**Kick-off: towed subsea cable burial plough**

A cable-laying contractor wants to bury power and telecom cables from its own ship, out of reach of anchors and trawls. We expect to build two ploughs a year.

**The work**
- Cut a 2.5 m trench, in water to 2,000 m, and lay the cable in it in the same pass.
- Take cable of 20 to 200 mm, never bent tighter than 2 m radius.
- Let repeaters through without stopping: 400 mm diameter, 1.5 m long, 400 kg. They need not be buried.
- Load and shed the cable at mid-length, uncut, on deck or on the seabed.
- Steer at least 12° to either side.

**Ship and handling**
- The tow is 785 kN, on a wire rising up to 15°.
- The same wire launches and recovers the plough. Allow three times its weight for the splash zone. It must hang within 10° of level, and turn to the route's heading while hanging.
- The wire ends in a two-legged bridle: 52 mm rope, open sockets with 102 mm jaws and 95 mm pins.
- At most 45 t in air. It stands unaided on a deck space of 12 by 5.5 m.

**Power and control**
- The ship gives 275 kW at 3.3 kV, with optical fibre, through a 40 mm double-armoured umbilical.
- Water jets ease the cut, fed at 12 bar from the pump.
- The crew must see the cable enter, and read tow load, attitude and the force on the cable.
- If power fails, an ROV must be able to free plough and cable, through a 35 mm dual-port hot stab to ISO 13628-8.

**Cost and means**
Works cost should stay under €3 million each. We have a heavy fabrication and machine shop with forming, welding and painting, and regular suppliers of castings, forgings, mouldings, subsea hydraulics, electrical gear and instruments.

## Design

**What governs**

Three cases size the plough: 785 kN of tow at full depth with the wire rising 15°; the same tow while steering; and hoisting at three times the weight. The uncut cable rules the layout, because one side must stay open from end to end.

**Getting down and carrying the cable**

1. **The legs set the depth.** A share on a vertical slide would put about 2,000 kN on guides 1 m apart (785 × 2.5 / 1), in grit. I fix the share and swing four legs instead. The front ones are 3,050 mm from hip to ankle and end in skids. At 2° below level the soles stand at 2,894 − 3,050 sin 2° − 280 = 2,508 mm above the standing floor. With the legs down, the plough stands on deck by itself.

2. **Each leg has one cylinder, high in a horn.** I estimate 220 kN a skid at full tow and depth, or 671 kNm at the hip. A 200 mm bore at 250 bar pushes 785 kN on a 1.47 m lever: 1,150 kNm. With the leg fully down it still gives 838 kNm. The rear legs' 160 mm cylinders give at least 635 kNm. Over-centre valves hold them.

3. **The share hangs from its starboard side alone.** A hanger on both sides would be stiffer, but would trap the cable. One ribbed box therefore joins share and spine, with 21 M36 10.9 bolts and two 40 mm dowels. To port, the trough and the lower bellmouth swing away and the depressor lifts. The price is an eccentric joint.

4. **The cable runs over large curves.** The bellmouth's floor has a 2.0 m radius, its walls 2.2 m, and the guide into the share 2.4 m. The share is 310 mm wide with a 230 mm slot. Repeaters skip the slot and ride over the share's top, with 470 mm under the spine's bridge plate. A hinged slipper on a 5 t load pin reads the force on the cable.

5. **Most soil meets wear steel.** The share's sides and sole, the hanger, knives and trough floor are 450 HB plate; most of the rest is S355. Knives and ramps unbolt. The ramps seat over welded rings, so their screws don't carry the soil's push.

**One wire that tows low and lifts high**

6. **The drawbar swings.** Fixed low tow points would hang the plough on its tail. Fixed high ones, 3.5 m above the seabed, would tip it with 785 × 3.5 = 2,750 kNm. The drawbar therefore swings through 135°. Down, it pulls 462 mm above the seabed at full depth. Raked aft, it brings the tow pins nearly over the centre of mass.

7. **Pins hold it, not oil.** Under tow the wire lifts the drawbar with 785 × (2.41 sin 15° + 0.81 cos 15°) = 1,100 kNm. The two lift cylinders, pushing at 350 bar on a 254 mm lever, hold only 560. Two 90 mm lock pins, 1,174 mm from the pivot, take it at 470 kN each.
   - The same pins enter a second pair of lugs for hoisting. The hanging moment is about 440 kNm; tripled, it puts 562 kN on a pin, or 44 MPa in double shear.
   - They are pushed at 50 bar, so a pin that misses its hole stalls at 39 kN.

8. **Steering turns a crossbar at the drawbar's end.** Two 160 mm cylinders, one pushing and one pulling, give at least 700 kNm over 15° each way. The low tow pins tilt the crossbar with 758 kNm. Over bearings 202 mm apart, that and half the pull make 4,130 kN on the worse-loaded one. Plain bushes would take this on their edges, so I use two sealed GE 200 spherical bearings, rated 6,000 kN.

9. **The cross beam is a closed box.** A skid at full reach twists it with 220 kN × 4.49 m = 990 kNm. Where the box is shallowest, under the cages, it encloses 0.15 m², which makes about 110 MPa in the 30 mm haunch. An open frame of the same plates would wind up.

**Water, oil and signals at 2,000 m**

10. **Jets.** A 250 kW pump set feeds twelve 22 mm nozzles through DN125 pipe and the hanger's front cell. The pipe is slim: 600 m³/h runs at 12.6 m/s, and I estimate 8 bar left at the nozzles. DN200 would lose less, but needs larger elbows, valve and flanges. I keep DN125 for now; whether 8 bar eases the cut enough is to be tested in soil.

11. **Hydraulics.** A 25 kW unit gives 50 L/min at 250 bar to eleven cylinders, two locks and a thruster, which stands 2.3 m ahead of the hoisting pins to turn the hanging plough. Three ROV-worked valves behind the hot stab lift the share out, open the cable's way and raise the drawbar.

12. **Electronics.** The control pod holds air at one atmosphere; the termination and junction boxes are oil-filled. The pod's 22 mm wall in 6061-T6 sees 20.1 MPa, which makes 136 MPa of hoop stress at the bore, clear of the thinner ends.

13. **Lines.** The umbilical's armour ends in a pot on the port front horn, and only slack core goes on. Most hoses and leads to the actuators and sensors pass through the cross beam. Cameras, feelers, tow load pins and a gyrocompass report to the ship.

**Making two a year**

Castings would need patterns for a handful of pieces, so the structure is cut plate.

- **Plate:** laser-cut to 25 mm, plasma-cut from 30 to 50 mm. Our table takes 3,000 by 1,500 mm, so longer walls have butt welds. The side frames are symmetric fore and aft, so one wall plate serves eight times.
- **Curves:** single-radius rolling, with flat leads where needed.
- **Pivots:** turned collars and bosses are welded in, then bored and faced in line. Plasma-cut seats have a 1.5 mm root gap and six centring lands. Most main pivots run 120 mm stainless pins in greased bronze bushes.
- **Share joint:** both 50 mm plates are faced to 47 mm after welding.
- **Tube and pipe:** sawn or bent; closed square tubes have flooding holes. Jet spools are 316 pipe on bought elbows.
- **Pod:** turned and hard anodised.
- **Bought:** cylinders, pump set, power unit, valves, sensors, sockets and the ripper point.

**Assembly and service**

1. Weld spine, cross beam and side frames; bore pivots and lock lugs, face the foot, paint, press in bushes.
2. Bolt the finished share under the spine.
3. Fit the trough, then the depressor.
4. Hang the legs with their skids, and fit their cylinders.
5. Set down the cages and fill them.
6. Lay in the jet pipes from the share upward, set down the pump, and close the run with the last spool.
7. Pin on the drawbar, built aside with its crossbar; slide the lift cylinders in from aft. Set the rod eyes so that, closed, the locks line up with the lifting lugs.
8. Bolt on the upper bellmouth, hang the lower one, and fit sensors, stiffener and thruster.

Most pin flanges unbolt from outside, grease nipples serve the bushes, and gratings lift off the cages.

**Check against the brief**

- **2.5 m trench:** missed narrowly; 2.49 m at the point, 2.47 m at the heel. A 200 mm cable gets about 2.24 m of cover. The front legs must swing on to 1.3° below level, which gives 2,894 − 3,050 sin 1.3° − 280 − 40 = 2,505 mm at the heel; their cylinders must close slightly shorter. The lower bellmouth's lip, at 2,580 mm, would then clear the seabed by only 2,580 − 2,505 − 40 = 35 mm; the flatter floor that the 2 m bend needs lifts it by about 170 mm at the same length.
- **2,000 m:** the pod's tube has 240 / 136 = 1.8 on yield; its tapped ends and its caps have to be worked out, then all of it is to be pressure-tested.
- **20 to 200 mm cable:** met in width, by a 230 mm slot and 10 mm gaps beside the depressor. A 200 mm cable is to be tested under the slipper, where the 202 mm above the tail floor shrinks to 197 when the slipper tips. For such a cable the depressor's cylinder must hold the slipper 10 mm higher: 197 + 10 = 207.
- **2 m bend:** met on floor, walls and guide, each taken singly. Missed in the bellmouth's corners, where a cable follows two curves at once: 1 / √(1/2.0² + 1/2.2²) = 1.48 m. Floor, roof and walls must be rolled to 2.83 m (2.83 / √2 = 2.0). Missed too where a rising cable bears on the separate rub bars, which lie on a 1.98 m arc. Beside a repeater, the cable may also bend tighter over the share's 850 mm shoulder; to be tested. The rub bars, and the guard's bars above them, must give way to plates rolled to 2.0 m, with gaps for the feelers and the front camera's view. A shoulder of that radius would cut into the hanger's weld, so the cable needs 2 m bend limiters at both ends of each repeater instead.
- **Repeaters:** about 25 mm to spare in height at the throat while the repeater lies level, but none as it tips on to the 6.8° trough, where its trailing end can rub on the bellmouth's roof; running one through is to be tested. The throat's floor must drop, by an amount to be worked out from the tipping repeater; its top can't rise, as the drawbar lies close above.
- **Loading uncut:** the way opens from end to end; lifting the cable in is left to a crane or ROV, and is to be tested.
- **785 kN tow:** missed locally. With all of it on the point while steering, I estimate 390 MPa near the spine's foot, above S355's yield, and 670 kN in the worst share bolt, about its proof load. Holding down is also tight: I estimate 1,490 kNm of tipping with skid friction and 1,560 without, against 1,530 from submerged weight, so without friction it relies on the soil's down-pull on the share. Both need a pull test. Before it, the plates round the foot must become S690 (690 / 390 = 1.8) and the share bolts M42 (930 kN proof load). Ballast at the tail has to be worked out, with its effect on hoisting.
- **Steering 12°:** met in travel, 15°, but missed in force while the wire still pulls dead ahead. The bridle's legs meet 6.28 m ahead of the steering pin, so 12° at full tow on a level wire asks 785 × 6.28 sin 12° = 1,025 kNm, against 700. The cylinders must grow to 200 mm bore (700 × (200 / 160)² = 1,090); response in soil to be tested.
- **Hoisting at three times weight:** lock pins met in bending, 281 kN × 57.5 mm / 71.6 cm³ = 226 MPa against about 600 of yield for hardened 431; tow pins met, 3 × 377 / 2 / cos 14° = 583 kN of their 800. The drawbar pins' bending has to be worked out. The lock bridges, at an estimated 290 MPa, await a load test. So do the steering bearings, which take about 800 kN of thrust with the drawbar raked (3 × 377 kN × sin 45°); their maker must first give a thrust limit. The bridges must be S690 too (690 / 290 = 2.4); S355 leaves too little margin above a working deck.
- **Hanging within 10°:** estimated 3.8° tail down before ballast, to be tested; so is turning by thruster.
- **Bridle:** met; 100 mm of link in the 102 mm jaw, and a 98 mm eye for the 95 mm pin.
- **45 t:** met before ballast. My itemised estimate reaches 38.5 t, above the nominal 35 t, which leaves 6.5 t for ballast; weigh it.
- **12 by 5.5 m:** met, 10.75 by 4.9 m with legs down.
- **275 kW, 3.3 kV:** voltage met; power missed by about 24 kW with both motors at full rating, since 250 and 25 kW are what their shafts give. At an estimated 93 and 87% efficiency they draw 269 + 29 kW, and the pod's 230 V × 3 A comes on top. Smaller nozzles must bring the jet pump down to 235 kW, at less flow: 235 + 29 + 0.7 = 264.7, with both motors' draw to be measured. The 40 mm umbilical fits its pot's 42 mm bore, and its fibre runs on to the pod.
- **12 bar:** met at the pump, rated 600 m³/h at 12 bar; its pressure with the smaller nozzles has to be read off its curve.
- **Crew's readings:** sensors fitted for each; the cameras' view of the cable is to be tested.
- **ROV release:** provided, through a 35 mm dual-port receptacle to ISO 13628-8; to be tested.
- **€3 million:** not costed; the parts list must be priced before release. Cut plate, repeated pieces and catalogue hydraulics serve it.

The model that follows doesn't have these changes yet. Please don't release it for building until the bridges, spine's foot, share bolts, throat, both bellmouths, rub and guard bars and the front legs' and steering cylinders are redrawn, the ballast, the drawbar pins, the pod's ends and caps and the steering bearings' thrust limit are settled, and the parts list is priced. The rest can follow before sea trials.

design.py (build123d, millimetres) builds the pieces and their assembly, and ends with product, the parts list, where each made piece names the folder of its shop programs. Part 1 of 6:

FILE: design.py
"""Towed subsea cable burial plough, 2.5 m trench, 35 t. +x is port, -y the tow direction."""
import functools
import math
from collections import defaultdict

from build123d import *


def cos(degrees):
    return math.cos(math.radians(degrees))


def sin(degrees):
    return math.sin(math.radians(degrees))


def polar(centre, radius, degrees):
    return (centre[0] + radius * cos(degrees), centre[1] + radius * sin(degrees))


def bearing(a, b):
    return math.degrees(math.atan2(b[1] - a[1], b[0] - a[0]))


def grid(xs, ys):
    return [(x, y) for x in xs for y in ys]


def circle_of(count, diameter, start=45):
    return [polar((0, 0), diameter / 2, start + 360 * k / count) for k in range(count)]


def both(size):
    return (-size, size)


# Side views are given as (aft, up). The third size, "across", runs from the middle of the link.
MASSIVE, THICK, STOUT, HEAVY, PLATE, MEDIUM, LIGHT, THIN = 50, 40, 30, 25, 20, 15, 12, 8  # stock plate

COPE_R = 15
TOW_LOAD, JET_BAR = 785_000, 12  # N and bar

# Pivots
STEER_PIN, HORN_PIN, MAIN_PIN, TRUNNION_PIN, EYE_PIN, DOOR_PIN, HINGE_PIN = 200, 125, 120, 100, 90, 50, 30
PIN_PLAY, PIN_HEAD, PIN_RIM, PIN_BOLT_RING = 0.3, 20, 76, 45  # rim and bolt ring: added to the pin's diameter
COLLAR_OUT, EYE_COLLAR, HORN_COLLAR, LONG_COLLAR, TRUNNION_COLLAR = 30, 70, 193, 108, 50  # how far a main collar stands out; lengths
COLLAR_RIM, COLLAR_TAP, COLLAR_BEARS = 78, 22, 95
BOSS_D, BUSH_L, BUSH_FLANGE = {MAIN_PIN: 194, STEER_PIN: 368}, 80, 6  # the tube by its pin
BEARING_D, BEARING_BALL, BEARING_WIDTH, BEARING_RACE = 290, 250, 130, 100  # spherical plain bearing GE 200, ISO 12240-1, at the steering pivot
BEARING_PRESS, BEARING_PLAY = 0.08, 0.15  # its outer ring in the boss, and the pin in its inner ring
BEARING_SHOULDER, SEAT_RELIEF = 268, (4, 0.5)  # the boss's bore, and the groove at the foot of its ground seat
BOSS_RELIEF, BUSH_SEAT, BUSH_RIM = 10, 20, 60  # added to the pin's diameter
BUSH_PRESS, WELD_FIT, SEAT_FIT = 0.1, 0.1, 0.3  # the last: a turned piece's play in its laser-cut hole
ROOT_GAP, LANDS, LAND_SWEEP, LAND_RAMP = 1.5, 6, 18, 3  # in a plasma-cut hole
THRUST_GAP, END_PLAY = 10, 1  # from a boss's end to the welded plate beside it; from a bush's flange to the collar, both faced after welding
NIPPLE_TAP, KEEPER_THREAD = 10, (12, 24)  # depth of the M10x1; size and depth
EYE_GAP, DOOR_EYE_GAP = 52, 26  # half the room for a cylinder's eye
HINGE_GAP = HEAVY / 2 + 1
HINGE_GRIP, DOOR_GRIP = 2 * (HINGE_GAP + PLATE), 2 * (DOOR_EYE_GAP + PLATE)

# Side frames
TRACK = 1950
FRAME_HALF, FRAME_DECK, FRAME_BELLY, FRAME_DECK_END = 230, 3505, 3050, 940
FRAME_INNER = FRAME_HALF - HEAVY
HORN, HORN_R = (1970, 4130), 130
HORN_FOOT, HORN_ROOT, HORN_CHIN = (FRAME_DECK_END, FRAME_DECK), (1400, 3080), (2060, 3980)
HORN_SLOPE = bearing(HORN_FOOT, HORN) + math.degrees(math.asin(HORN_R / math.dist(HORN_FOOT, HORN)))
HORN_TOP_LENGTH, HORN_UNDER_LENGTH, HORN_SLOT = 1140, 1060, 160
HORN_EYE, HORN_EYE_R, HORN_EYE_D = (2045, 4000), 55, 36  # a lashing eye under the pin
LIP, HORN_LIP, BELLY_LIP = 30, (200, 1060), 1800  # the flanges along the frames' edges; under a horn they start clear of the leg
PAD_EYES, PAD_EYE_Z = both(635), 3270

# Front legs, as (along, up) from the hip
LEG_LENGTH, LEG_ANGLE, LEG_SWING, ANKLE_Z = 3050, 59, 57, 280
HIP, HIP_R = (1175, ANKLE_Z + LEG_LENGTH * sin(LEG_ANGLE)), 135
LEG_INNER = FRAME_HALF + THRUST_GAP
LEG_HALF = LEG_INNER + HEAVY
LEG_TOP, LEG_UNDER, LEG_START, LEG_BOX, LEG_END = 200, -110, 300, (400, 2650), 2790
LEG_WEB, LEG_RECESS = 130, 230
LEG_LUG, LUG_R, LUG_AT = (2580, 320), 115, 65
RUNGS, RUNG_D, RUNG_WIDTH, RUNG_HEIGHT, RUNG_BEND = [600 + 290 * k for k in range(5)], 30, 340, 110, 60
RUNG = (RUNG_D, 0, (RUNG_HEIGHT, RUNG_HEIGHT), RUNG_WIDTH, RUNG_BEND)

# Rear legs
REAR_ANGLE, REAR_SWING, REAR_HALF_DEPTH = 43, 41, 140
REAR_BOX, REAR_RECESS, REAR_LUG = (290, 3180), 190, (2810, 300)
FOOT_WIDTH, FOOT_R, FOOT_SWEEP, FOOT_TAPER = 1000, 885, 68, 270
FOOT_ROLL = (HIP[1] + (FOOT_R - REAR_HALF_DEPTH) * cos(REAR_ANGLE) - FOOT_R - MEDIUM) / sin(REAR_ANGLE)  # the foot just meets the floor

# Skids, as (aft, up) from the floor under the ankle
SKID_WIDTH, SKID_TAIL, SKID_BUTT, SKID_ROLL, SKID_NOSE_R, SKID_SWEEP = 1000, 1735, -215, -1230, 520, 49
WEAR_SEAM, WEAR_PITCH = 20, (SKID_TAIL - SKID_BUTT) / 2
SOLE_TOP = MEDIUM + LIGHT
SKID_RIB_TOP, SKID_RIBS, SKID_EDGE_RIB, SKID_CROSS_RIB = 165, both(130), 380, -1050
SKID_BLOCKS, SKID_BLOCK, SKID_BLOCK_HOLES = (-1040, -215, 15, 1600), (200, 100, 150, 8), (grid(both(50), (40, 110)), 18)
SKID_DECK = ((330, 110), (1700, 57))  # it falls toward the tail, which at full depth can still rise 160 under the leg
PEDESTAL_AT = LEG_HALF + THRUST_GAP
PEDESTAL_FACE, PEDESTAL_HALF = ((-330, SKID_RIB_TOP), (-175, 440)), 360
ANKLE_RANGE = (-30.5, 62.5)

# Spine, cross beam and tail
SPINE_HALF, SPINE_TOP, SPINE_FRONT, SPINE_BUTT, SPINE_TOP_END = 315, 3545, -2480, 460, 2820
SPINE_INNER = SPINE_HALF - THICK
TROUGH_START, TROUGH_SLOPE, TROUGH_LENGTH, TROUGH_GAP = (SPINE_FRONT, 3105), 6.8, 4270, 15
SPINE_NOTCH, NOTCH_R, SPINE_FOOT, SPINE_END, SPINE_CREST = (1250, 2000), 400, 3030, (3400, 3200), 2850  # its walls rise clear of the share, to the foot
CEILING_FRONT, FOOT_WING, FOOT_LEDGE, FOOT_STRIP = 3280, 1400, 20, 80  # above the cable's way the spine is a closed box
SPINE_COVER, COVER_HOLE, COVER_D, COVER_PAD_D, COVER_BOLTS = (710, 2885), 130, 250, 290, circle_of(8, 210, 22.5)
CROSS_FRONT, CROSS_BACK, CROSS_TOP, CROSS_END, CROSS_DECK_END = -60, 585, 3830, 1370, 680
CROSS_BELLY, CROSS_KNEE, CROSS_STEP, CROSS_LEDGE = 3380, 1000, FRAME_DECK - THICK, 10
CROSS_FOOT, CROSS_ROOT, SPINE_KNEE = 3000, 680, (1150, 3780)  # the gussets down the spine's wall and along its top
CROSS_ROOM = CROSS_BACK - CROSS_FRONT - 2 * THICK
CROSS_MIDDLE = (CROSS_FRONT + CROSS_BACK) / 2
CROSS_DECK = CROSS_TOP + HEAVY
CROSS_REACH = TRACK - FRAME_HALF
BUFFER_BEAM, BUFFER_AT, BUFFER_BOLTS = (250, 250, 790, 10), (1225, 3700), grid(both(70), both(70))
TAIL_HALF, TAIL_TOP, TAIL_TAB = 150, ((920, 3840), (2820, 3945)), (300, 870, 1130)  # the tab: half its width, from and to
TAIL_FRONT, TAIL_TOE, TAIL_END = TAIL_TOP[0][0], (700, 3660), (2960, 3760)  # toe and end
HOSE_WAY, HOSE_HOLE, FLOOD_HOLE, VENT_HOLE = 215, 170, 60, 40
BEAM_VENT, TUBE_VENT = ([(0, 100)], 20), ([(0, 45)], 10)  # where, and how wide
ANODES, ANODE_BOLTS = (140, 290, 440, 590), both(210)

# Doors: the tipping trough and the lower bellmouth, as (across, up) from the fixed wall's lower edge
DOOR_HINGE, DOOR_LEVER, DOOR_RAM, DOOR_R, DOOR_EYE_R, DOOR_GAP = (70, 45), (185, -35), (70, 600), 43, 50, 2
DOOR_UNDER = -DOOR_GAP - LIGHT
TROUGH_DRIVE, TROUGH_SWING, TROUGH_STRADDLE, TROUGH_SPAN, TORQUE_TUBE = TROUGH_GAP + TROUGH_LENGTH / 2, 90, 140, 1500, (80, 6)
TROUGH_ROLL, KERB_HEIGHT, KERB_SWEEP, KERB_AT = 4.4, 60, 19.5, 110  # its rolled front end, and the kerbs that lead into the share
TROUGH_HINGES = [TROUGH_DRIVE + along for along in (-TROUGH_SPAN, *both(TROUGH_STRADDLE), TROUGH_SPAN)]
MOUTH_HINGES, MOUTH_DRIVE, MOUTH_SWING, MOUTH_RIB = (-3150, -3740), -3500, 50, 260
MOUTH_LEVER, MOUTH_RAM, MOUTH_WINDOW = (-160, 62), (-160, 512), (56, 144)  # the cylinder stands inside the cheek, clear of the tow link, and pulls the door shut
MOUTH_GUSSETS, MOUTH_GUSSET, MOUTH_UPRIGHT = (-2810, -2950), (260, 200), (-3780, 600)

# Share
SHARE_HALF, SHARE_FOOT, SHARE_TOP, SHARE_TAIL, SHARE_SHOULDER = 155, 65, 2560, (6250, 580), 3810
SLOT_HALF = SHARE_HALF - THICK  # a 230 slot for 200 mm cable
SHARE_PANELS = (2130, 3500, 4900)  # the butt welds
SHOULDER_R, CHEEK = 850, (1785, 2560, 2655)  # a repeater rides over the shoulder; the cheeks start here, from and to this height
NOSE_FRONT, NOSE_WEDGE, NOSE_BACK, NOSE_TOP, DUCT_BACK = 1860, (1900, HEAVY / 2), 1950, 2440, 2430
WEDGE_END = (SHARE_PANELS[0], SLOT_HALF)
WEDGE_WIDTH = math.dist(NOSE_WEDGE, WEDGE_END)
KNIFE_FOOT, SHORT_KNIFE_TOP, KNIFE_WIDTH, COUNTERSINK, NOZZLE_THREAD = 300, 2170, 235, 33.6, (30, 1.5)
KNIFE_BOLTS, NOZZLES = [(z, 0) for z in (450, 820, 1190, 1530, 1820, 2100)], [(z, 0) for z in (370, 540, 730, 910, 1100, 1280)]
NOZZLE_HEAD, NOZZLE_BORE, NOZZLE_LEAN, NOZZLE_DIP = (40, 40, 19), 22, 60, 20  # head: width, offset and height; the bore leans forward, and dips
CABLE_BEND, GUIDE_CENTRE, GUIDE_SWEEP = 2400, (1500, 210), (28, 90 - TROUGH_SLOPE)  # tangent to the trough
HEEL_END, TAIL_R = 4400, 130  # the heel is butt-welded here
RAMP, RAMP_RISE, RAMP_RUN, RAMP_STAND, RAMP_BOLTS = (2130, 4830), 290, 310, 90, [(2560, 200), (4480, 200)]
CUP_D, CUP_FLOOR = 80, 40
RAMP_KEY, KEY_BORE, KEY_PLAY, KEY_LAND = 200, 130, 2, 60  # a ring round each cup, welded to the share in its bore; the rib's width behind it
POINT_TIP, POINT_PIN, POINT_ROOT, POINT_HALF, ADAPTER_LEG = (1490, 15), (1780, 140), 1835, 70, 180
POINT_TONGUE, TONGUE_HALF = [(1690, 85), (POINT_ROOT, 85), (POINT_ROOT, 235), (1690, 130)], 45

# Hanger: the box that joins share and spine, on the starboard side alone, so that the cable goes in and out to port.
# Its section is given as (to starboard, up)
HANGER = (SHARE_PANELS[0], SPINE_END[0])
JOINT_FACING = 3  # milled off its flange and off the spine's foot after welding
JOINT_PLATE, FOOT_TOP = MASSIVE - JOINT_FACING, SPINE_FOOT + THICK
HANGER_TOP, HANGER_FLANGE = FOOT_TOP - 2 * JOINT_PLATE, (160, 640)
JOINT_FACE = (SPINE_NOTCH[1], HANGER[1], *HANGER_FLANGE)
HANGER_TOE, HANGER_KNEE, HANGER_WAIST = (SHARE_HALF, 2200), (495, 2650), (SPINE_INNER, SHARE_TOP + SPINE_INNER - SHARE_HALF)
HANGER_RIBS, PROW = (2410, 2730, 3050, HANGER[1] - STOUT), (1830, 2620)
HANGER_CELLS = [(front + STOUT + back) / 2 for front, back in zip(HANGER_RIBS, HANGER_RIBS[1:])]  # the middles of the three cells that flood
SHARE_THREAD, SHARE_WASHER, SHARE_BOLT_ROWS = 36, (66, 6), (225, 585)
SHARE_BOLTS = grid((2080,), (345, 425, 505)) + grid((2080, 2180, 2280, 2380, *range(2530, 3400, 200)), SHARE_BOLT_ROWS)
SHARE_DOWEL, SHARE_DOWELS = (40, 90), grid((2455, 3230), SHARE_BOLT_ROWS[1:])  # they keep the share's slot in line with the depressor
DOWEL_TIGHT, DOWEL_SLIP = SHARE_DOWEL[0] - 0.06, SHARE_DOWEL[0] + 0.08  # their holes in the spine's foot and in the hanger's flange
JET_INLET = (2290, 2790)  # (aft, up): into the hanger's front cell, 280 above the seabed at full depth
DUCT_INLET = (2185, 2395, 2220, 2425, 50)  # from there into the share, by a window of three times the pipe's bore: aft, up and corner radius

# Depressor
DEPRESSOR_PIVOT, DEPRESSOR_LUG, DEPRESSOR_RAM, DEPRESSOR_LIFT = (2970, 3200), (4190, 2880), (2620, 3780), 45
ARM_HOLLOW = (600, 2330)  # radius and height of the hollow in its arms, under which a repeater passes
DEPRESSOR_HALF = SLOT_HALF - 10
DEPRESSOR_INNER = DEPRESSOR_HALF - PLATE
BELLY_CENTRE, BELLY_SWEEP, DEPRESSOR_BUTT, DEPRESSOR_TAIL = (5865, 2670), (209, 261), 1750, 6200
SLIPPER_SWEEP, SLIPPER_PROUD, SLIPPER_GAP, SLIPPER_AT, SLIPPER_ROCK = (261.25, 274), 3, 12, DEPRESSOR_INNER - HEAVY - 1, 2
LOAD_PIN_AT, LOAD_PIN_D = 267.5, 50  # within the belly's arc, where the cable bears
LOAD_PIN, SLIPPER_R = polar(BELLY_CENTRE, CABLE_BEND - 130, LOAD_PIN_AT), CABLE_BEND + SLIPPER_PROUD

# Drawbar, as (ahead, up) from its pivot when it is down for towing
DRAWBAR_PIVOT, DRAWBAR_RAISED = (-520, 3780), 105
DRAWBAR_RAKE = 30  # on aft from raised, for hoisting: the tow pins then stand over the centre of mass
LUG_GUSSET, LUG_GUSSET_LEVELS = (350, 320), (3620, CROSS_TOP)  # it reaches this far ahead of the cross beam, and this far along it
STEM_AT, STEM_HALF, STEM_DEPTH, STEM_KNEE, STEM_END, STEM_TIE = 300, 90, 210, 400, 1620, (330, 610)
LIFT_LUG, LIFT_LUG_R, STEM_HUMP_R = (600, 170), 120, 165
STEM_HOLLOW, STEM_HOLLOW_R, BACK_START = (375, 350), 100, 125  # the raked stem clears the cross beam's deck, and its back plate the rod
TRUNNION, TRUNNION_R, TRUNNION_HALF, TRUNNION_DEPTH = (750, 4220), 150, 170, 53  # as (aft, up); set back, with the barrels, to clear the raked stem
FORK_START, FORK_NOSE, FORK_INNER = 1380, (240, 2070), 170
NOSE_WINDOW, NOSE_BOLTS, NOSE_THREAD = (300, 150), [80 * k for k in range(-2, 3)], (16, 40)
STEER_PIVOT, STEER_RANGE, STEER_BASE, STEER_LUG = 1700, 15, (515, 510), (900, 1700)  # base and lug: (across, ahead)
BAR_HALF, BAR_BACK, BAR_FRONT, BAR_NOTCH, BAR_EAR = 150, 1525, 1930, 460, (1050, 1650)
BAR_INNER, BAR_BULGE = BAR_HALF - THICK, (420, 270)  # inside the fork its plates bulge round the boss: half width and radius
ARM_BACK, ARM_FRONT, ARM_TOP, ARM_KNEES, ARM_END = 1890, 2270, (800, 1110), (-890, -680), -970
ARM_ROOM = ARM_FRONT - ARM_BACK - 2 * THICK
TOW_PIN, TOW_AT, LINK_END, LINK_THICK, BRIDLE_ANGLE = (2410, -810), 1330, (460, 55), 50, 14
ARM_FOOT, ARM_RIB = (TOW_AT - 150, TOW_AT + 150), (900, 1090, -290, 35)  # the rib: from and to across, up, and how far it stands out
WIRE_RISE = 15  # under tow; from 0 to 20 the bridle is clear at full steering
TOW_WIRE, SOCKET_PIN, SOCKET_JAW, SOCKET_EAR = 52, 95, 102, (178, 46)  # open spelter socket RR-S-550, 50 to 54 mm
LINK_EYE, LINK_CHEEK_D = SOCKET_PIN + 3, 190

# Drawbar lock. The tow lifts the drawbar with 1,100 kN m; two pins hold it down, so that the bridle stays under the guard and pulls low
LOCK, LOCK_AT, LOCK_GAP, LOCK_HOLE = (1170, -95), SPINE_HALF - MASSIVE / 2, 35, EYE_PIN + 2  # the gap: half the room for the lug
LOCK_LUG_R, LOCK_LUG_FOOT, LOCK_SLOT, DOUBLER_START = 110, 190, (195, 32), 850  # foot and slot: half their sizes
LOCK_BORE, LOCK_BARREL, LOCK_PISTON, LOCK_STROKE = 100, 115, 25, 115
LOCK_PUSH_BAR = 50  # on the full bore, so that a pin that misses its hole stalls against the lug and harms nothing
LOCK_GRIP, LOCK_ON_SPINE = LOCK_GAP + EYE_COLLAR, (DRAWBAR_PIVOT[0] - LOCK[0], DRAWBAR_PIVOT[1] + LOCK[1])
DRAWBAR_REST = -2050
# For hoisting, the same pins hold it raked, in two lugs on bridges over the lift cylinders
RAKED_SLOPE = 180 - DRAWBAR_RAISED - DRAWBAR_RAKE
LOCK_RAKED = polar(polar(DRAWBAR_PIVOT, LOCK[0], RAKED_SLOPE), LOCK[1], RAKED_SLOPE - 90)
BRIDGE, BRIDGE_Z, BRIDGE_LEDGE = (570, TRUNNION[0] + TRUNNION_R), TRUNNION[1] + 170, 10
LIFT_LOCK_LEAN, LIFT_LOCK_TOE, LIFT_LOCK_HEAD = 30, BRIDGE[0] - 30, 80  # the lug's back slopes so; its head has parallel edges for this length
BRIDGE_RIB, BRIDGE_RIB_AT = (180, 60, 40), 615  # length, and height at the lug and at the bracket; its front face clears the raked stem
BACK_SLOT = (200, 605)  # from and to: the lug's way through the stem's back plate

# Bellmouth and grid guard
THROAT, THROAT_Z, THROAT_HALF_HEIGHT, THROAT_HALF_WIDTH = SPINE_FRONT - 2 * THICK, 3310, 215, 225
MOUTH_LENGTH, MOUTH_HALF, FLOOR_R, WALL_R, MOUTH_LIP, MOUTH_GAP = 1330, 700, 2000, 2200, 8, 4
THROAT_BOLTS, SHELF_START = grid(both(365), (3160, 3390, 3510)), 90
GUARD_CENTRE = (THROAT, THROAT_Z + THROAT_HALF_HEIGHT + FLOOR_R)
GUARD_INNER, GUARD_OUTER, GUARD_SWEEP, GUARD_FLANGE, GUARD_AT = 1780, 1922, (191.5, 254.5), 90, MOUTH_HALF - LIGHT / 2
GUARD_BARS, GUARD_BAR = [193.5 + 7.5 * k for k in range(4)], (76.1, 5, 1480)
RUB_BARS, RUB_BAR = (219, 226), (60.3, 4, GUARD_BAR[2])  # above and below the feelers
GUARD_FORMERS, STAY_AT, STAY_END, STAY_TOP = (236, 252), 170, 220, 5200
CAMERA_GUARD, CAMERA_HOOP, CAMERA_BOLTS = (450, 300), (42.4, 3.2, (410, 410), 230, 80), grid(both(55), both(55))
GUARD_BOLTS, SONAR_BOLTS = grid((-135, -45, 45, 135), both(110)), grid(both(45), (0,))
FRONT_CAMERA, MID_CAMERA = -4330, (865, -450, 3670)
FEELER_HINGE, FEELER_AT, FEELER_SHELF, FEELER_TOP, FEELER_TOE, FEELER_SWING = -3450, 55, 3850, 4190, 1.9, 45
FEELER = (48.3, 4, (230, 1550), 880, 100)
FEELER_BOLTS, FEELER_CROSS_BOLT, FEELER_STUB = grid((0,), both(62)), 30, 50

# Jet pump and pipes; the pump's sizes run along the port rear horn
PUMP_AT, PUMP_HEIGHT, PUMP_FEET, PUMP_BOLT_AT, PUMP_OUTLET = 1060, 340, (-830, -330), 295, 260
PIPE_D, PIPE_WALL, ELBOW_R, PIPE_RISE, PIPE_RETURN = 139.7, 5, 127, 520, 620
FLANGE_D, FLANGE, FLANGE_BOLTS = 250, 22, circle_of(8, 210, 22.5)  # DN125 PN16
GASKET_FREE, GASKET = 3, 2.4  # as sold, and bolted up
VALVE_AT, VALVE_LENGTH, PIPE_DOWN, PIPE_LEVEL, PIPE_SIDE, PIPE_CLAMP = 1180, 100, 850, 3790, -730, 2000
PIPE_JOINT = 4100  # the flanges in the down leg
PIPE_BREAK = 3300  # below it the inlet spool comes off with the share

# Stiffener and thruster, on the front horns
MAST_AT, MAST_TUBE, MAST_FLANGE_Z, MAST_TOP, MAST_BOLTS = -1720, (219, 10), 4515, 6530, circle_of(8, 265, 22.5)
MAST_FLANGE_D, MAST_SLOT, ARMOUR_POT = 320, (150, 290, 40), (150, 200)  # slot: from, to and width
THRUSTER_AT, THRUSTER_POST, THRUSTER_SEAT, THRUSTER_Z, THRUSTER_BOLTS = (-1985, -1690), 120, 4250, 4515, grid(both(55), both(85))
DUCT_D, DUCT = 520, (105, 325)

# Cages: (width, length) and middle
CAGE_HEIGHT, CAGE_TUBE, CAGE_WALL, CAGE_OUTER, PANEL_SET_IN = 755, 50, 3, 2190, 10
POWER_CAGE, POWER_CAGE_Y, POD_CAGE, POD_CAGE_Y = (780, 1480), -160, (580, 1250), -25
POWER_CAGE_X, POD_CAGE_X = POWER_CAGE[0] / 2 - CAGE_OUTER, CAGE_OUTER - POD_CAGE[0] / 2
CAGE_BOLTS, CAGE_FLOOR = grid((-550, 80), both(150)), MEDIUM
PANEL_HEIGHT = CAGE_HEIGHT - CAGE_FLOOR - CAGE_TUBE
GRATING, GRATING_PITCH, GRATING_SEAT, CLEAT = 5, 80, CAGE_HEIGHT - 20, 70
ROV_PANEL, ROV_GAUGES, GAUGE_D, GAUGE_BOLTS = 540, [(125, 505), (355, 505), (255, 290)], 110, grid((0,), both(72))
HOT_STAB, STAB_HOLE, STAB_BOLTS = (115, 115), 55, grid(both(50), (0,))
STAB_BORE, STAB_BODY = 35, (70, 170)  # ISO 13628-8 dual port
VALVE_PACK, VALVE_PACK_AT, VALVE_SHELF, PACK_BOLTS = (280, 780, 360), (-240, 285), 325, grid(both(90), both(300))
POWER_UNIT_AT, POWER_UNIT_BOLTS = (140, -40), grid(both(170), both(220))
THRUSTER_HOSE = (-290, 130)
FILTER_AT, FILTER_BOLTS = (-270, 470), grid((0,), both(90))
RESERVOIR_LIDS, RESERVOIR_D = [(130, -230), (190, 140)], 190
RESERVOIR, RESERVOIR_Y, RESERVOIR_Z, UNIT_FOOT = (380, 830, 340), -175, 385, 17  # it takes up the 67 L that the rods displace
COMPENSATOR_D, COMPENSATOR_TOP, COMPENSATOR_STAND, COMPENSATOR_RINGS, COMPENSATOR_BOLTS = 170, 85, 125, (560, 680), grid(both(80), (65,))
POWER_COMPENSATORS, POD_COMPENSATORS = (-180, 60), both(120)
MOTOR_RINGS, MOTOR_OIL_PORT = (3300, 3420), -920  # the jet motor's compensator hangs inside the port side frame; its port, along the motor
POWER_OIL_LINE, POD_OIL_LINE, OIL_LINE_D = 500, 400, 10  # heights of the compensators' hoses
GRAB_RAIL = (33.7, 3.2, (120, 120), 600, 65)
POD_POSTS, BOX_WALL_AT, BOX_WALL_HOLES = (-95, 245), 85, grid((0, 70, 140), range(270, 640, 70))
JUNCTION_BOX, JUNCTION_BOXES, JUNCTION_Z, JUNCTION_BOLTS = (280, 480, 130), (-335, 60), 430, grid(both(81), both(260))
TERMINATION, TERMINATION_AT, TERMINATION_BOLTS = (330, 200, 520), (0, 465), grid(both(190), both(60))
GYRO_AT, GYRO_BOLTS = (-160, 520), grid(both(100), (0,))

# Pod, along its axis from the connector end
POD_D, POD_BORE, POD_SEAL_BORE, POD_LENGTH, POD_CAP, POD_SPIGOT = 273, 229, 232.5, 540, 25, 32
POD_AT, POD_CLAMPS, POD_CLAMP_BOLTS, POD_STRAP_SCREWS = (-78, 100, 175), (150, 460), grid(both(110), both(45)), grid(both(148), (0,))
POD_SCREWS, SEAL_GROOVES, SEAL_CORD = circle_of(6, 253, 30), (10, 23), 5.3
POD_POWER, POD_FIBRE, POD_TRANSDUCERS, POD_HARNESSES, POD_SOLENOIDS = (-27, 42), (27, 42), (-81, 42), [(0, 90), (81, 42)], grid((-60, 0, 60), (-65,))
POD_SOCKETS = [POD_POWER, POD_FIBRE, POD_TRANSDUCERS, *POD_HARNESSES, *POD_SOLENOIDS]
POD_ANODE, POD_ANODE_AT = (70, 25), (0, -12)  # on each cap
POD_THREAD, TRAY_THREAD, SOCKET_THREAD = (8, 20), (6, 14), (16, 24)  # size and depth
TRAY, TRAY_LENGTH, TRAY_WIDTH, TRAY_LIP, TRAY_Y, TRAY_SCREWS = 5, 440, 180, 44, -25, grid(both(60), (6,))
TRAY_REST_D = POD_BORE - 0.6
BOARD_CORNER, BOARD_INLET, BOARD_BUS, BOARD_STOP, BOARD_OUTLETS = 3, (-36, -55), (-48, -3), (-44, -38), [(46, 16 * k - 56) for k in range(8)]
BOARD, BOARD_THICK, BOARD_HOLES, BOARDS, STANDOFF = (110, 160), 1.6, grid(both(49), both(74)), (125, 245, 365), 10
MODULES, MODULE_SCREWS = (140, 335), grid(both(70), both(35))

# Ways for hoses and cables, all; a slot is (from, to, height)
HOSE_D, DOOR_HOSE_D, SMALL_HOSE_D, LEAD_D, UMBILICAL_D, UMBILICAL_TOP, CABLE_BENDS = 40, 24, 16, 10, 40, 7470, 3.2  # bends: radius in diameters
WEB_SLOT, WEB_WAY, FRAME_WAY, LIFT_WAY, PIVOT_WAY, LEAD_LANE = (85, 125, 3640), (490, 620, 3475), 3290, (225, 216), 545, (303, 3606)
HOSE_SNAKE = [(-190, 1150, 3170), (190, 1280, 3690), (0, 1500, 3640), (0, 1570, 3680)]  # inside a horn: (across, along, up)
LANE, LANE_Z = 46, 3660  # pitch and middle of the four by three lanes through the cross beam's ends
GLAND, GLAND_WALL, HARNESS_D, GYRO_SOCKET, PLUG_TOP = 25, 4, 14, 48, 9
*LEAD_SOCKETS, HARNESS_SOCKET = [(54 * k - 108, 105 - 15 * k) for k in range(5)]  # under a junction box: (aft, out from its wall)
PACK_PORTS, PORT_PITCH = (225, 3885), 85  # the first of the valve pack's four by four ports, all behind the reservoir; the locks' two lie before them
TERMINALS = {"umbilical": ((70, -TERMINATION[1] / 2, 280), (0, -1, 0), UMBILICAL_D),  # on the termination box: where, which way, and the cable
             "jet motor": ((TRACK - POD_CAGE_X, TERMINATION[1] / 2, 220), (0, 1, 0), 32),
             "power unit": ((-TERMINATION[0] / 2, -20, 185), (-1, 0, 0), 22),
             **{name: ((POD_AT[0] + x, -TERMINATION[1] / 2, POD_AT[2] + z - CAGE_FLOOR), (0, -1, 0), d) for name, (x, z), d in (("pod", POD_POWER, 16), ("fibre", POD_FIBRE, 10))}}
PACK_FACE = POWER_CAGE_X + VALVE_PACK_AT[0] + VALVE_PACK[0] / 2

# Cylinders: bore, barrel, rod, pin, eye's width, neck, barrel's start and end, closed length, stroke
FRONT_RAM = (200, 260, 125, EYE_PIN, 100, 125, 125, 1840, 2040, 1350)
REAR_RAM = (160, 215, 100, EYE_PIN, 100, 125, 125, 1890, 2250, 1050)
LIFT_RAM = (200, 230, 90, EYE_PIN, 100, 125, -1125, 290, 738, 1160)  # closed, it lines the locks up with their lift lugs
STEER_RAM = (160, 190, 90, EYE_PIN, 100, 125, 125, 870, 1010, 480)
DEPRESSOR_CYLINDER = (125, 150, 70, EYE_PIN, 100, 125, 190, 1015, 1380, 450)
DOOR_CYLINDER = (100, 120, 56, DOOR_PIN, 50, 55, 55, 388, 445, 205)
EYE_THREAD, PORT_BLOCK = {125: 72, 100: 72, 90: 72, 70: 56, 56: 42}, 50  # the thread by the rod's size

CLEAR = {4: 4.5, 6: 6.6, 8: 9, 12: 13.5, 16: 17.5, 36: 39}
PITCH = {3: 0.5, 4: 0.7, 6: 1, 8: 1.25, 10: 1.5, 12: 1.75, 16: 2, 20: 2.5, 24: 3, 36: 4}
HEXAGON = {8: (13, 5.3, 6.8), 12: (18, 7.5, 10.8), 16: (24, 10, 14.8), 20: (30, 12.5, 18), 36: (55, 22.5, 31)}  # flats, head, nut
SOCKET_HEAD = {3: (5.5, 2.5), 4: (7, 3), 6: (10, 5), 8: (13, 6), 12: (18, 10), 20: (30, 17)}  # head, key


# ---------------------------------------------------------------- the parts list
S355, WEAR, STAINLESS, BRONZE, ALUMINIUM = "structural steel S355", "wear steel 450 HB", "stainless steel 316", "phosphor bronze", "aluminium 6061-T6"
PIN_STEEL = "stainless steel 420"
YELLOW, ORANGE, BLUE, BLACK, GREY = "#d9bb30 paint", "#d2601e paint", "#2f7ad2 paint", "#1c1c1e paint", "#56585c paint"
BRIGHT = "stainless steel"
PIECES = {}


def title(make):
    return make.__name__[5:].replace("_", " ").capitalize()


def made(material=S355, finish=YELLOW, **more):
    def listed(make):
        PIECES[title(make)] = {"folder": make.__name__[5:], "material": material, "finish": finish, **more}
        return functools.cache(make)
    return listed


def bought(name, finish=BRIGHT, kg=None, material="stainless steel", **more):
    def listed(make):
        PIECES[title(make)] = {"bought": name, "finish": finish, "material": material, **({"grams": round(kg * 1000)} if kg else {}), **more}
        return functools.cache(make)
    return listed


def tapped(d, pitch, points, top, depth):
    return [{"male": False, "d": d, "pitch": pitch, "from": [x, y, top], "to": [x, y, top - depth]} for x, y in points]


# ---------------------------------------------------------------- features that many pieces share
ON_FLOOR = (Align.CENTER, Align.CENTER, Align.MIN)
HANGING = (Align.CENTER, Align.CENTER, Align.MAX)


def profile(nodes):
    """An outline, anticlockwise, round corners (x, y) and circles (x, y, r); a negative r is a hollow."""
    nodes = [(*node, 0)[:3] for node in nodes]
    runs = []
    for a, b in zip(nodes, nodes[1:] + nodes[:1]):
        lean = round((b[2] - a[2]) / math.dist(a[:2], b[:2]), 12)
        runs.append(bearing(a, b) - math.degrees(math.asin(max(-1, min(1, lean)))) - 90)
    with BuildSketch(mode=Mode.PRIVATE) as sketch:
        with BuildLine():
            for k, (node, following) in enumerate(zip(nodes, nodes[1:] + nodes[:1])):
                r, come, leave = node[2], runs[k - 1], runs[k]
                if r:
                    sweep = (leave - come) % 360 if r > 0 else -((come - leave) % 360)
                    ThreePointArc(polar(node, r, come), polar(node, r, come + sweep / 2), polar(node, r, leave))
                start, end = polar(node, r, leave), polar(following, following[2], leave)
                if math.dist(start, end) > 0.01:
                    Line(start, end)
        make_face()
    return sketch.sketch


def rectangle(x0, x1, y0, y1):
    return [(x0, y0), (x1, y0), (x1, y1), (x0, y1)]


def rounded(x0, x1, y0, y1, r):
    return [(x, y, r) for x, y in rectangle(x0 + r, x1 - r, y0 + r, y1 - r)]


def strip(length, width):
    return rectangle(0, length, -width / 2, width / 2)


def slot(a, b, width):
    return [(*a, width / 2), (*b, width / 2)]


def disc(d):
    return [(d / 2, 0), (0, 0, d / 2), (-d / 2, 0), (0, 0, d / 2)]


def mirrored(half):
    """A whole outline from its right half, given from the bottom up."""
    return half + [(-x, *rest) for x, *rest in reversed(half)]


def cope(corner, come, leave):
    """A mouse hole in an inside corner whose edges run off at these two bearings, so that a square mate seats."""
    return [polar(corner, COPE_R, come), (*corner, -COPE_R), polar(corner, COPE_R, leave)]


def drilled(points, d):
    return [(*point, d) for point in points]


def moved(points, at):
    return [(x + at[0], y + at[1]) for x, y in points]


def plate(thickness, outline, holes=(), windows=()):
    """A flat plate on z = 0 with round holes (x, y, d) and windows."""
    with BuildPart() as part:
        extrude(profile(outline), amount=thickness, dir=(0, 0, 1))
        for window in windows:
            extrude(profile(window), amount=thickness, dir=(0, 0, 1), mode=Mode.SUBTRACT)
        for x, y, d in holes:
            with Locations((x, y, thickness)):
                Hole(d / 2, thickness)
    return part.part


def rolled(thickness, width, radius, sweep, lead=None):
    """A plate rolled upward from x = 0 at this inside radius."""
    with BuildPart() as part:
        with BuildSketch(Plane.YZ):
            Rectangle(width, thickness, align=(Align.CENTER, Align.MIN))
        revolve(axis=Axis((0, 0, radius + thickness), (0, -1, 0)), revolution_arc=sweep)
        if lead:
            extrude(profile(lead), amount=thickness, dir=(0, 0, 1))
    return part.part


def flared(radius, rows):
    """A bellmouth plate, rolled upward at this outside radius, through rows of (angle, one edge, other edge)."""
    with BuildPart() as part:
        for angle, low, high in rows:
            with BuildSketch(Plane((radius * sin(angle), low, radius * (1 - cos(angle))), x_dir=(0, 1, 0), z_dir=(cos(angle), 0, sin(angle)))):
                Rectangle(high - low, LIGHT, align=(Align.MIN, Align.MIN))
        loft()
    return part.part


def band(centre, inner, outer, first, last):
    """The outline of part of a ring, anticlockwise from the first angle to the last."""
    return [polar(centre, outer, first), (*centre, outer), polar(centre, outer, last), polar(centre, inner, last), (*centre, -inner), polar(centre, inner, first)]


def hollow_section(width, depth, length, wall, mitre=0, holes=(), hole_d=0):
    """Rectangular tube along z; its lower end may be mitred about y; holes (x, z) go through its +y wall."""
    with BuildPart() as part:
        with BuildSketch(Plane.XY.offset(-width)):
            RectangleRounded(width, depth, 2 * wall)
            RectangleRounded(width - 2 * wall, depth - 2 * wall, wall, mode=Mode.SUBTRACT)
        extrude(amount=length + width)
        split(bisect_by=Plane((0, 0, 0), z_dir=(-sin(mitre), 0, cos(mitre))))
        for x, z in holes:
            with Locations(Plane((x, depth / 2, z), z_dir=(0, 1, 0))):
                Hole(hole_d / 2, wall + 1)
    return part.part


def tube(d, wall, length):
    with BuildPart() as part:
        Cylinder(d / 2, length, align=ON_FLOOR)
        Hole(d / 2 - wall)
    return part.part


def hoop(d, wall, legs, width, bend):
    """Bar or tube bent to a U, with its top along x on z = 0 and its legs hanging."""
    with BuildPart() as part:
        with BuildLine():
            FilletPolyline((0, 0, -legs[0]), (0, 0, 0), (width, 0, 0), (width, 0, -legs[1]), radius=bend)
        with BuildSketch(Plane.XY.offset(-legs[0])):
            Circle(d / 2)
            if wall:
                Circle(d / 2 - wall, mode=Mode.SUBTRACT)
        sweep()
    return part.part


def turned(points):
    """A round piece about z from its half section (radius, z)."""
    with BuildPart() as part:
        with BuildSketch(Plane.XZ):
            with BuildLine():
                Polyline(*points, close=True)
            make_face()
        revolve(axis=Axis.Z)
    return part.part


def stack(*steps):
    """The half section of a solid round piece from steps (diameter, from z, to z)."""
    return [(0, steps[0][1]), *(corner for d, low, high in steps for corner in ((d / 2, low), (d / 2, high))), (0, steps[-1][2])]


def ring(outer, inner, low, high, edge=1):
    """The half section of a ring with all four edges broken."""
    a, b = inner / 2, outer / 2
    return [(a + edge, low), (b - edge, low), (b, low + edge), (b, high - edge), (b - edge, high), (a + edge, high), (a, high - edge), (a, low + edge)]


def sink(points, z, d, depth, up=1):
    """Holes in the piece being built, from the face at z that looks up or down."""
    for x, y in points:
        with Locations(Plane((x, y, z), z_dir=(0, 0, up))):
            Hole(d / 2, depth)


def tap(points, z, d, depth, up=1):
    """Blind threads, with the tapping drill three pitches deeper."""
    sink(points, z, d, depth, up)
    sink(points, z, round(d - PITCH[d] + 0.01, 1), depth + 3 * PITCH[d], up)


# ---------------------------------------------------------------- pins, collars, bosses and bushes
def pin_bolts(d):
    return circle_of(4, d + PIN_BOLT_RING)


def pin_section(d, length):
    r, head = (d - (BEARING_PLAY if d == STEER_PIN else PIN_PLAY)) / 2, (d + PIN_RIM) / 2
    return [(0, -length), (r - 2, -length), (r, 6 - length), (r, 0), (head - 1, 0), (head, 1), (head, PIN_HEAD - 2), (head - 2, PIN_HEAD), (0, PIN_HEAD)]


def flanged_pin(d, length):
    with BuildPart() as part:
        add(turned(pin_section(d, length)))
        sink(pin_bolts(d), PIN_HEAD, CLEAR[12], PIN_HEAD)
    return part.part


def collar_section(d, length):
    """A long collar bears on its pin where its plate carries it, and is relieved toward the eye."""
    section, r = ring(d + COLLAR_RIM, d, -length, 0), d / 2
    return section if length < COLLAR_BEARS else [(r + 2, -length), *section[1:7], (r, -COLLAR_BEARS), (r + 1, -COLLAR_BEARS - 1), (r + 1, 1 - length)]


def collar(d, length):
    """The welded seat of a pin, with the threads for its flange; it is bored and faced in line with its mate after welding."""
    with BuildPart() as part:
        add(turned(collar_section(d, length)))
        if length > THICK:
            tap(pin_bolts(d), 0, 12, COLLAR_TAP)
        else:
            sink(pin_bolts(d), 0, 12, length)
    return part.part


# A boss's bore, its seats and their depth, by its pin. A bearing's inner ring stands as proud as a bush's flange
BOSS_BORES = {MAIN_PIN: (MAIN_PIN + BOSS_RELIEF, MAIN_PIN + BUSH_SEAT, BUSH_L + 2), STEER_PIN: (BEARING_SHOULDER, BEARING_D - BEARING_PRESS, (BEARING_WIDTH + BEARING_RACE) / 2 - BUSH_FLANGE)}


def boss_section(d, length):
    bore_d, seat_d, deep = BOSS_BORES[d]
    r, seat, bore, end = BOSS_D[d] / 2, seat_d / 2, bore_d / 2, length / 2
    width, depth = SEAT_RELIEF
    foot = [(seat + depth, end - deep), (seat + depth, end - deep + width), (seat, end - deep + width)] if d == STEER_PIN else [(seat, end - deep)]
    half = [(bore, end - deep), *foot, (seat, end - 1), (seat + 1, end), (r - 1, end), (r, end - 1)]
    return half + [(x, -z) for x, z in reversed(half)]


def boss(d, length):
    """A tube with a seat at each end, finished after welding; grease fills the room between its bushes or bearings."""
    with BuildPart() as part:
        add(turned(boss_section(d, length)))
        with Locations(Plane((BOSS_D[d] / 2, 0, 0), z_dir=(1, 0, 0))):
            CounterBoreHole(4.5, 5, NIPPLE_TAP, BOSS_D[d] / 2)
    return part.part


def seat(point, pin):
    """The hole that a collar is welded into."""
    return (*point, pin + COLLAR_RIM + SEAT_FIT)


def boss_seat(point, pin=MAIN_PIN):
    return (*point, BOSS_D[pin] + SEAT_FIT)


def landed(hole):
    """A seat in plasma-cut plate: a root gap all round but for short lands, which the fitter dresses to centre the turned piece."""
    *centre, d = hole
    r, wide, pitch = d / 2, d / 2 + ROOT_GAP, 360 / LANDS
    return [node for a in (pitch * k for k in range(LANDS)) for node in
            (polar(centre, r, a), (*centre, r), polar(centre, r, a + LAND_SWEEP), polar(centre, wide, a + LAND_SWEEP + LAND_RAMP), (*centre, wide), polar(centre, wide, a + pitch - LAND_RAMP))]


HIP_GRIP, ANKLE_GRIP, HORN_GRIP, EYE_GRIP = LEG_HALF + COLLAR_OUT, PEDESTAL_AT + COLLAR_OUT, EYE_GAP + HORN_COLLAR, EYE_GAP + EYE_COLLAR
DRAWBAR_GRIP, FORK_GRIP = STEM_HALF + THRUST_GAP + HEAVY + COLLAR_OUT, FORK_INNER + THICK + PLATE
LONG_GRIP, TRUNNION_GRIP, THRUST = EYE_GAP + LONG_COLLAR, TRUNNION_HALF + 2 + TRUNNION_COLLAR, BUSH_FLANGE + END_PLAY
PINS = {"Hip pin": (MAIN_PIN, 2 * HIP_GRIP), "Ankle pin": (MAIN_PIN, 2 * ANKLE_GRIP), "Drawbar pin": (MAIN_PIN, 2 * DRAWBAR_GRIP), "Steering pin": (STEER_PIN, 2 * FORK_GRIP),
        "Horn pin": (HORN_PIN, 2 * HORN_GRIP), "Eye pin": (EYE_PIN, 2 * EYE_GRIP), "Tow pin": (MAIN_PIN, 2 * DRAWBAR_GRIP),
        "Long ram pin": (EYE_PIN, 2 * LONG_GRIP), "Trunnion pin": (TRUNNION_PIN, TRUNNION_COLLAR + TRUNNION_DEPTH)}
COLLARS = {"Main collar": (MAIN_PIN, HIP_GRIP - FRAME_HALF - THRUST), "Ankle collar": (MAIN_PIN, ANKLE_GRIP - LEG_HALF - THRUST),
           "Steering collar": (STEER_PIN, FORK_GRIP - FORK_INNER + THRUST_GAP - THRUST), "Horn collar": (HORN_PIN, HORN_COLLAR),
           "Eye collar": (EYE_PIN, EYE_COLLAR), "Ram collar": (TRUNNION_PIN, TRUNNION_COLLAR), "Long ram collar": (EYE_PIN, LONG_COLLAR)}
BOSSES = {"Hip boss": (MAIN_PIN, 2 * FRAME_HALF), "Ankle boss": (MAIN_PIN, 2 * LEG_HALF), "Stem boss": (MAIN_PIN, 2 * STEM_HALF), "Steering boss": (STEER_PIN, 2 * (FORK_INNER - THRUST_GAP))}
DOOR_PINS = {"Hinge pin": (HINGE_PIN, HINGE_GRIP), "Door pin": (DOOR_PIN, DOOR_GRIP)}


@made(PIN_STEEL)
def make_hip_pin():
    return flanged_pin(*PINS["Hip pin"])


@made(PIN_STEEL)
def make_ankle_pin():
    return flanged_pin(*PINS["Ankle pin"])


@made(PIN_STEEL)
def make_drawbar_pin():
    return flanged_pin(*PINS["Drawbar pin"])


@made(PIN_STEEL)
def make_steering_pin():
    return flanged_pin(*PINS["Steering pin"])


@made(PIN_STEEL)
def make_horn_pin():
    return flanged_pin(*PINS["Horn pin"])

@made(PIN_STEEL)
def make_eye_pin():
    return flanged_pin(*PINS["Eye pin"])


@made(PIN_STEEL)
def make_long_ram_pin():
    return flanged_pin(*PINS["Long ram pin"])


@made(PIN_STEEL)
def make_trunnion_pin():
    return flanged_pin(*PINS["Trunnion pin"])


@made()
def make_main_collar():
    return collar(*COLLARS["Main collar"])


@made()
def make_ankle_collar():
    return collar(*COLLARS["Ankle collar"])


@made()
def make_steering_collar():
    return collar(*COLLARS["Steering collar"])


@made()
def make_horn_collar():
    return collar(*COLLARS["Horn collar"])


@made()
def make_eye_collar():
    return collar(*COLLARS["Eye collar"])


@made()
def make_ram_collar():
    return collar(*COLLARS["Ram collar"])


@made()
def make_long_ram_collar():
    return collar(*COLLARS["Long ram collar"])


@made()
def make_hip_boss():
    return boss(*BOSSES["Hip boss"])


@made()
def make_ankle_boss():
    return boss(*BOSSES["Ankle boss"])


@made()
def make_stem_boss():
    return boss(*BOSSES["Stem boss"])


@made()
def make_steering_boss():
    return boss(*BOSSES["Steering boss"])


def bush_section(d):
    bore, r, flange, low = d / 2, (d + BUSH_SEAT + BUSH_PRESS) / 2, (d + BUSH_RIM) / 2, -BUSH_L
    return [(bore + 1, low), (r - 1, low), (r, low + 3), (r, 0), (flange, 0), (flange, BUSH_FLANGE - 1), (flange - 1, BUSH_FLANGE), (bore + 1, BUSH_FLANGE), (bore, BUSH_FLANGE - 1), (bore, low + 1)]


@made(BRONZE, "bronze")
def make_flanged_bush():
    return turned(bush_section(MAIN_PIN))


STEERING_BEARING = "sealed spherical plain bearing GE 200, 200 x 290 x 130, stainless on PTFE fabric, 6,000 kN dynamic"  # it has 4,100 kN at the full tow


@bought(STEERING_BEARING, kg=12)
def make_bearing_inner_ring():
    with BuildPart() as part:
        Sphere(BEARING_BALL / 2 - 0.1)
        Cylinder(BEARING_D / 2, BEARING_WIDTH, mode=Mode.INTERSECT)
        Hole(STEER_PIN / 2)
    return part.part


@bought(STEERING_BEARING, kg=16)
def make_bearing_outer_ring():
    with BuildPart() as part:
        add(turned(ring(BEARING_D, STEER_PIN, *both(BEARING_RACE / 2))))
        Sphere(BEARING_BALL / 2, mode=Mode.SUBTRACT)  # its liner and lip seals are left out
    return part.part


def kept_pin_section(d, grip):
    r, head = (d - PIN_PLAY) / 2, d / 2 + 7
    return [(0, -grip), (r - 1, -grip), (r, 2 - grip), (r, 0), (head, 0), (head, 7), (head - 1, 8), (0, 8)]


def kept_pin(d, grip):
    """A headed pin, with a thread for its keeper."""
    with BuildPart() as part:
        add(turned(kept_pin_section(d, grip)))
        tap([(0, 0)], -grip, *KEEPER_THREAD, up=-1)
    return part.part


@made(PIN_STEEL, BRIGHT)
def make_hinge_pin():
    return kept_pin(*DOOR_PINS["Hinge pin"])


@made(PIN_STEEL, BRIGHT)
def make_door_pin():
    return kept_pin(*DOOR_PINS["Door pin"])


@made(STAINLESS, BRIGHT)
def make_keeper_washer():
    return plate(5, disc(DOOR_PIN + 12), [(0, 0, CLEAR[12])])


# ---------------------------------------------------------------- side frames
@made()
def make_frame_side():
    """Half of a side frame's wall: it is longer than a plate, and is butt-welded in the middle."""
    chin = polar(HORN_ROOT, HORN_UNDER_LENGTH, bearing(HORN_ROOT, HORN_CHIN))
    outline = [(0, FRAME_BELLY), (FRAME_DECK_END, FRAME_BELLY), (*HIP, HIP_R), HORN_ROOT, chin, (*HORN_EYE, HORN_EYE_R), (*HORN, HORN_R), HORN_FOOT, (0, FRAME_DECK)]
    return plate(HEAVY, outline, [boss_seat(HIP), seat(HORN, HORN_PIN), (*HORN_EYE, HORN_EYE_D)])


@made()
def make_frame_deck():
    return plate(STOUT, rectangle(-FRAME_DECK_END, FRAME_DECK_END, -FRAME_INNER, FRAME_INNER), [(HOSE_WAY, 0, HOSE_HOLE), *drilled(CAGE_BOLTS, 16)])


@made()
def make_frame_belly():
    return plate(HEAVY, rectangle(20 - HORN_ROOT[0], HORN_ROOT[0] - 20, -FRAME_INNER, FRAME_INNER), drilled(grid(both(600), (0,)), FLOOD_HOLE))


def horn_top(holes=(), windows=()):
    return plate(PLATE, strip(HORN_TOP_LENGTH, 2 * FRAME_INNER), holes, windows)


@made()
def make_front_horn_top():
    return horn_top([((-MAST_AT - FRAME_DECK_END) / cos(HORN_SLOPE), 0, 90)])


@made()
def make_rear_horn_top():
    return horn_top(windows=[slot((330, 0), (760, 0), HORN_SLOT)])


@made()
def make_horn_underside():
    """Its notch lets the cylinder's barrel and hoses in."""
    end, notch = HORN_UNDER_LENGTH, 145
    outline = [(0, -FRAME_INNER), (end, -FRAME_INNER), (end, -notch), (end - 260, 0, -notch), (end, notch), (end, FRAME_INNER), (0, FRAME_INNER)]
    return plate(PLATE, outline, windows=[slot((230, 0), (480, 0), HORN_SLOT)])


@made()
def make_horn_top_lip():
    return plate(PLATE, strip(HORN_LIP[1], LIP))


@made()
def make_horn_under_lip():
    return plate(PLATE, rectangle(*HORN_LIP, *both(LIP / 2)))


@made()
def make_belly_lip():
    return plate(PLATE, strip(BELLY_LIP, LIP))


@made()
def make_deck_lip():
    return plate(PLATE, rectangle(*both(FRAME_DECK_END), *both(LIP / 2)))


def frame_partition(thickness, hole):
    return plate(thickness, rectangle(-FRAME_INNER, FRAME_INNER, HORN_ROOT[1], FRAME_DECK - STOUT), [(0, FRAME_WAY, hole)])


@made()
def make_frame_diaphragm():
    return frame_partition(MEDIUM, 260)


@made()
def make_frame_bulkhead():
    """It carries a web of the cross beam on to the outer wall."""
    return frame_partition(THICK, 150)


@made()
def make_pad_eye():
    """For sea fastenings and tugger lines; the plough is hoisted by its drawbar."""
    return plate(HEAVY, [(0, -125), (105, 0, 70), (0, 125)], [(105, 0, 50)])


# ---------------------------------------------------------------- spine, cross beam and tail
def trough_edge(y):
    return (y, TROUGH_START[1] - (y - SPINE_FRONT) * sin(TROUGH_SLOPE) / cos(TROUGH_SLOPE))


@made()
def make_spine_front_side():
    return plate(THICK, [TROUGH_START, trough_edge(SPINE_BUTT), (SPINE_BUTT, SPINE_TOP), (SPINE_FRONT, SPINE_TOP)])


CEILING = (CROSS_FRONT, CEILING_FRONT), (SPINE_NOTCH[1], SPINE_FOOT)
CEILING_SLOPE = -bearing(*CEILING)


@made()
def make_spine_rear_side():
    start, step = SPINE_NOTCH
    outline = [trough_edge(SPINE_BUTT), trough_edge(start), (step - MASSIVE, SPINE_FOOT - NOTCH_R, -NOTCH_R), (step, SPINE_FOOT), *cope((step, FOOT_TOP), 270, 0),
               (SPINE_END[0], FOOT_TOP), SPINE_END, (SPINE_CREST, SPINE_TOP), (SPINE_BUTT, SPINE_TOP)]
    return plate(THICK, outline, [(*SPINE_COVER, COVER_HOLE)], [landed(seat(DEPRESSOR_PIVOT, MAIN_PIN))])


@made()
def make_cover_pad():
    """It makes up for the inspection hole in the spine's wall."""
    return plate(HEAVY, disc(COVER_PAD_D), [(0, 0, COVER_HOLE), *drilled(COVER_BOLTS, 16)])


@made()
def make_spine_cover():
    return plate(LIGHT, disc(COVER_D), drilled(COVER_BOLTS, CLEAR[16]))


@made()
def make_spine_front_top():
    return plate(HEAVY, rectangle(SPINE_FRONT, CROSS_MIDDLE, -SPINE_INNER, SPINE_INNER))


@made()
def make_spine_rear_top():
    return plate(STOUT, rectangle(CROSS_MIDDLE, SPINE_TOP_END, -SPINE_INNER, SPINE_INNER))


@made()
def make_spine_ceiling():
    """Its upper edge meets the foot, and the weld fills the vee below."""
    return plate(HEAVY, strip(math.dist(*CEILING) - HEAVY * sin(CEILING_SLOPE) / cos(CEILING_SLOPE), 2 * SPINE_INNER))


def ceiling_top(y):
    return CEILING_FRONT + (HEAVY - (y - CROSS_FRONT) * sin(CEILING_SLOPE)) / cos(CEILING_SLOPE)


def spine_diaphragm(low, high):
    return plate(PLATE, rectangle(*both(SPINE_INNER), low, high), [(0, (low + high) / 2, FLOOD_HOLE)])


@made()
def make_spine_front_diaphragm():
    return spine_diaphragm(ceiling_top(CROSS_FRONT + PLATE), SPINE_TOP - HEAVY)


@made()
def make_spine_root_diaphragm():
    return spine_diaphragm(ceiling_top(CROSS_BACK - PLATE), SPINE_TOP - STOUT)


@made()
def make_foot_diaphragm():
    return spine_diaphragm(FOOT_TOP, SPINE_TOP - STOUT)


def joint_plate(bolt_hole, dowel_hole):
    """Drawn as (aft, to starboard)."""
    return plate(JOINT_PLATE, rectangle(*JOINT_FACE), drilled(SHARE_BOLTS, bolt_hole) + drilled(SHARE_DOWELS, dowel_hole))


@made()
def make_spine_foot():
    """The share's seat. It stands proud of the plates beside it, and is faced true to the depressor's pivot."""
    return joint_plate(SHARE_THREAD, DOWEL_TIGHT)


@made()
def make_spine_bridge():
    """It closes the box from the foot to the port wall, and is cut away for the depressor."""
    (front, back, inner, _), port, r = JOINT_FACE, -SPINE_HALF - FOOT_LEDGE, 40
    way = [(back, port + FOOT_STRIP), (SPINE_TOP_END + r, port + FOOT_STRIP + r, -r), (SPINE_TOP_END, inner)]
    return plate(THICK, [(front, port), (back, port), *way, (front, inner)])


@made()
def make_spine_wing():
    """It leads the foot's pull forward into the spine's wall."""
    front, _, _, outer = JOINT_FACE
    return plate(THICK, [(front, outer), (FOOT_WING, SPINE_HALF + FOOT_LEDGE), (FOOT_WING, SPINE_HALF), (front, SPINE_HALF)])


OUTRIGGER = (HANGER_KNEE[0], FOOT_TOP), (SPINE_HALF, SPINE_TOP)  # it carries the hanger's outer wall up to the spine's top


@made()
def make_spine_outrigger():
    height = math.dist(*OUTRIGGER)
    low = height * (SPINE_END[1] - FOOT_TOP) / (SPINE_TOP - FOOT_TOP)
    return plate(HEAVY, [(0, HANGER[0]), (height, HANGER[0]), (height, SPINE_CREST), (low, HANGER[1]), (0, HANGER[1])])


def outrigger_rib(top):
    (out, low), (wall, high) = OUTRIGGER
    return plate(HEAVY, [(wall, low), (out, low), (out + (wall - out) * (top - low) / (high - low), top), (wall, top)], [(wall + 60, low + 50, VENT_HOLE)])


@made()
def make_spine_end_rib():
    return outrigger_rib(SPINE_END[1])


@made()
def make_spine_rib():
    return outrigger_rib(SPINE_TOP - THICK)
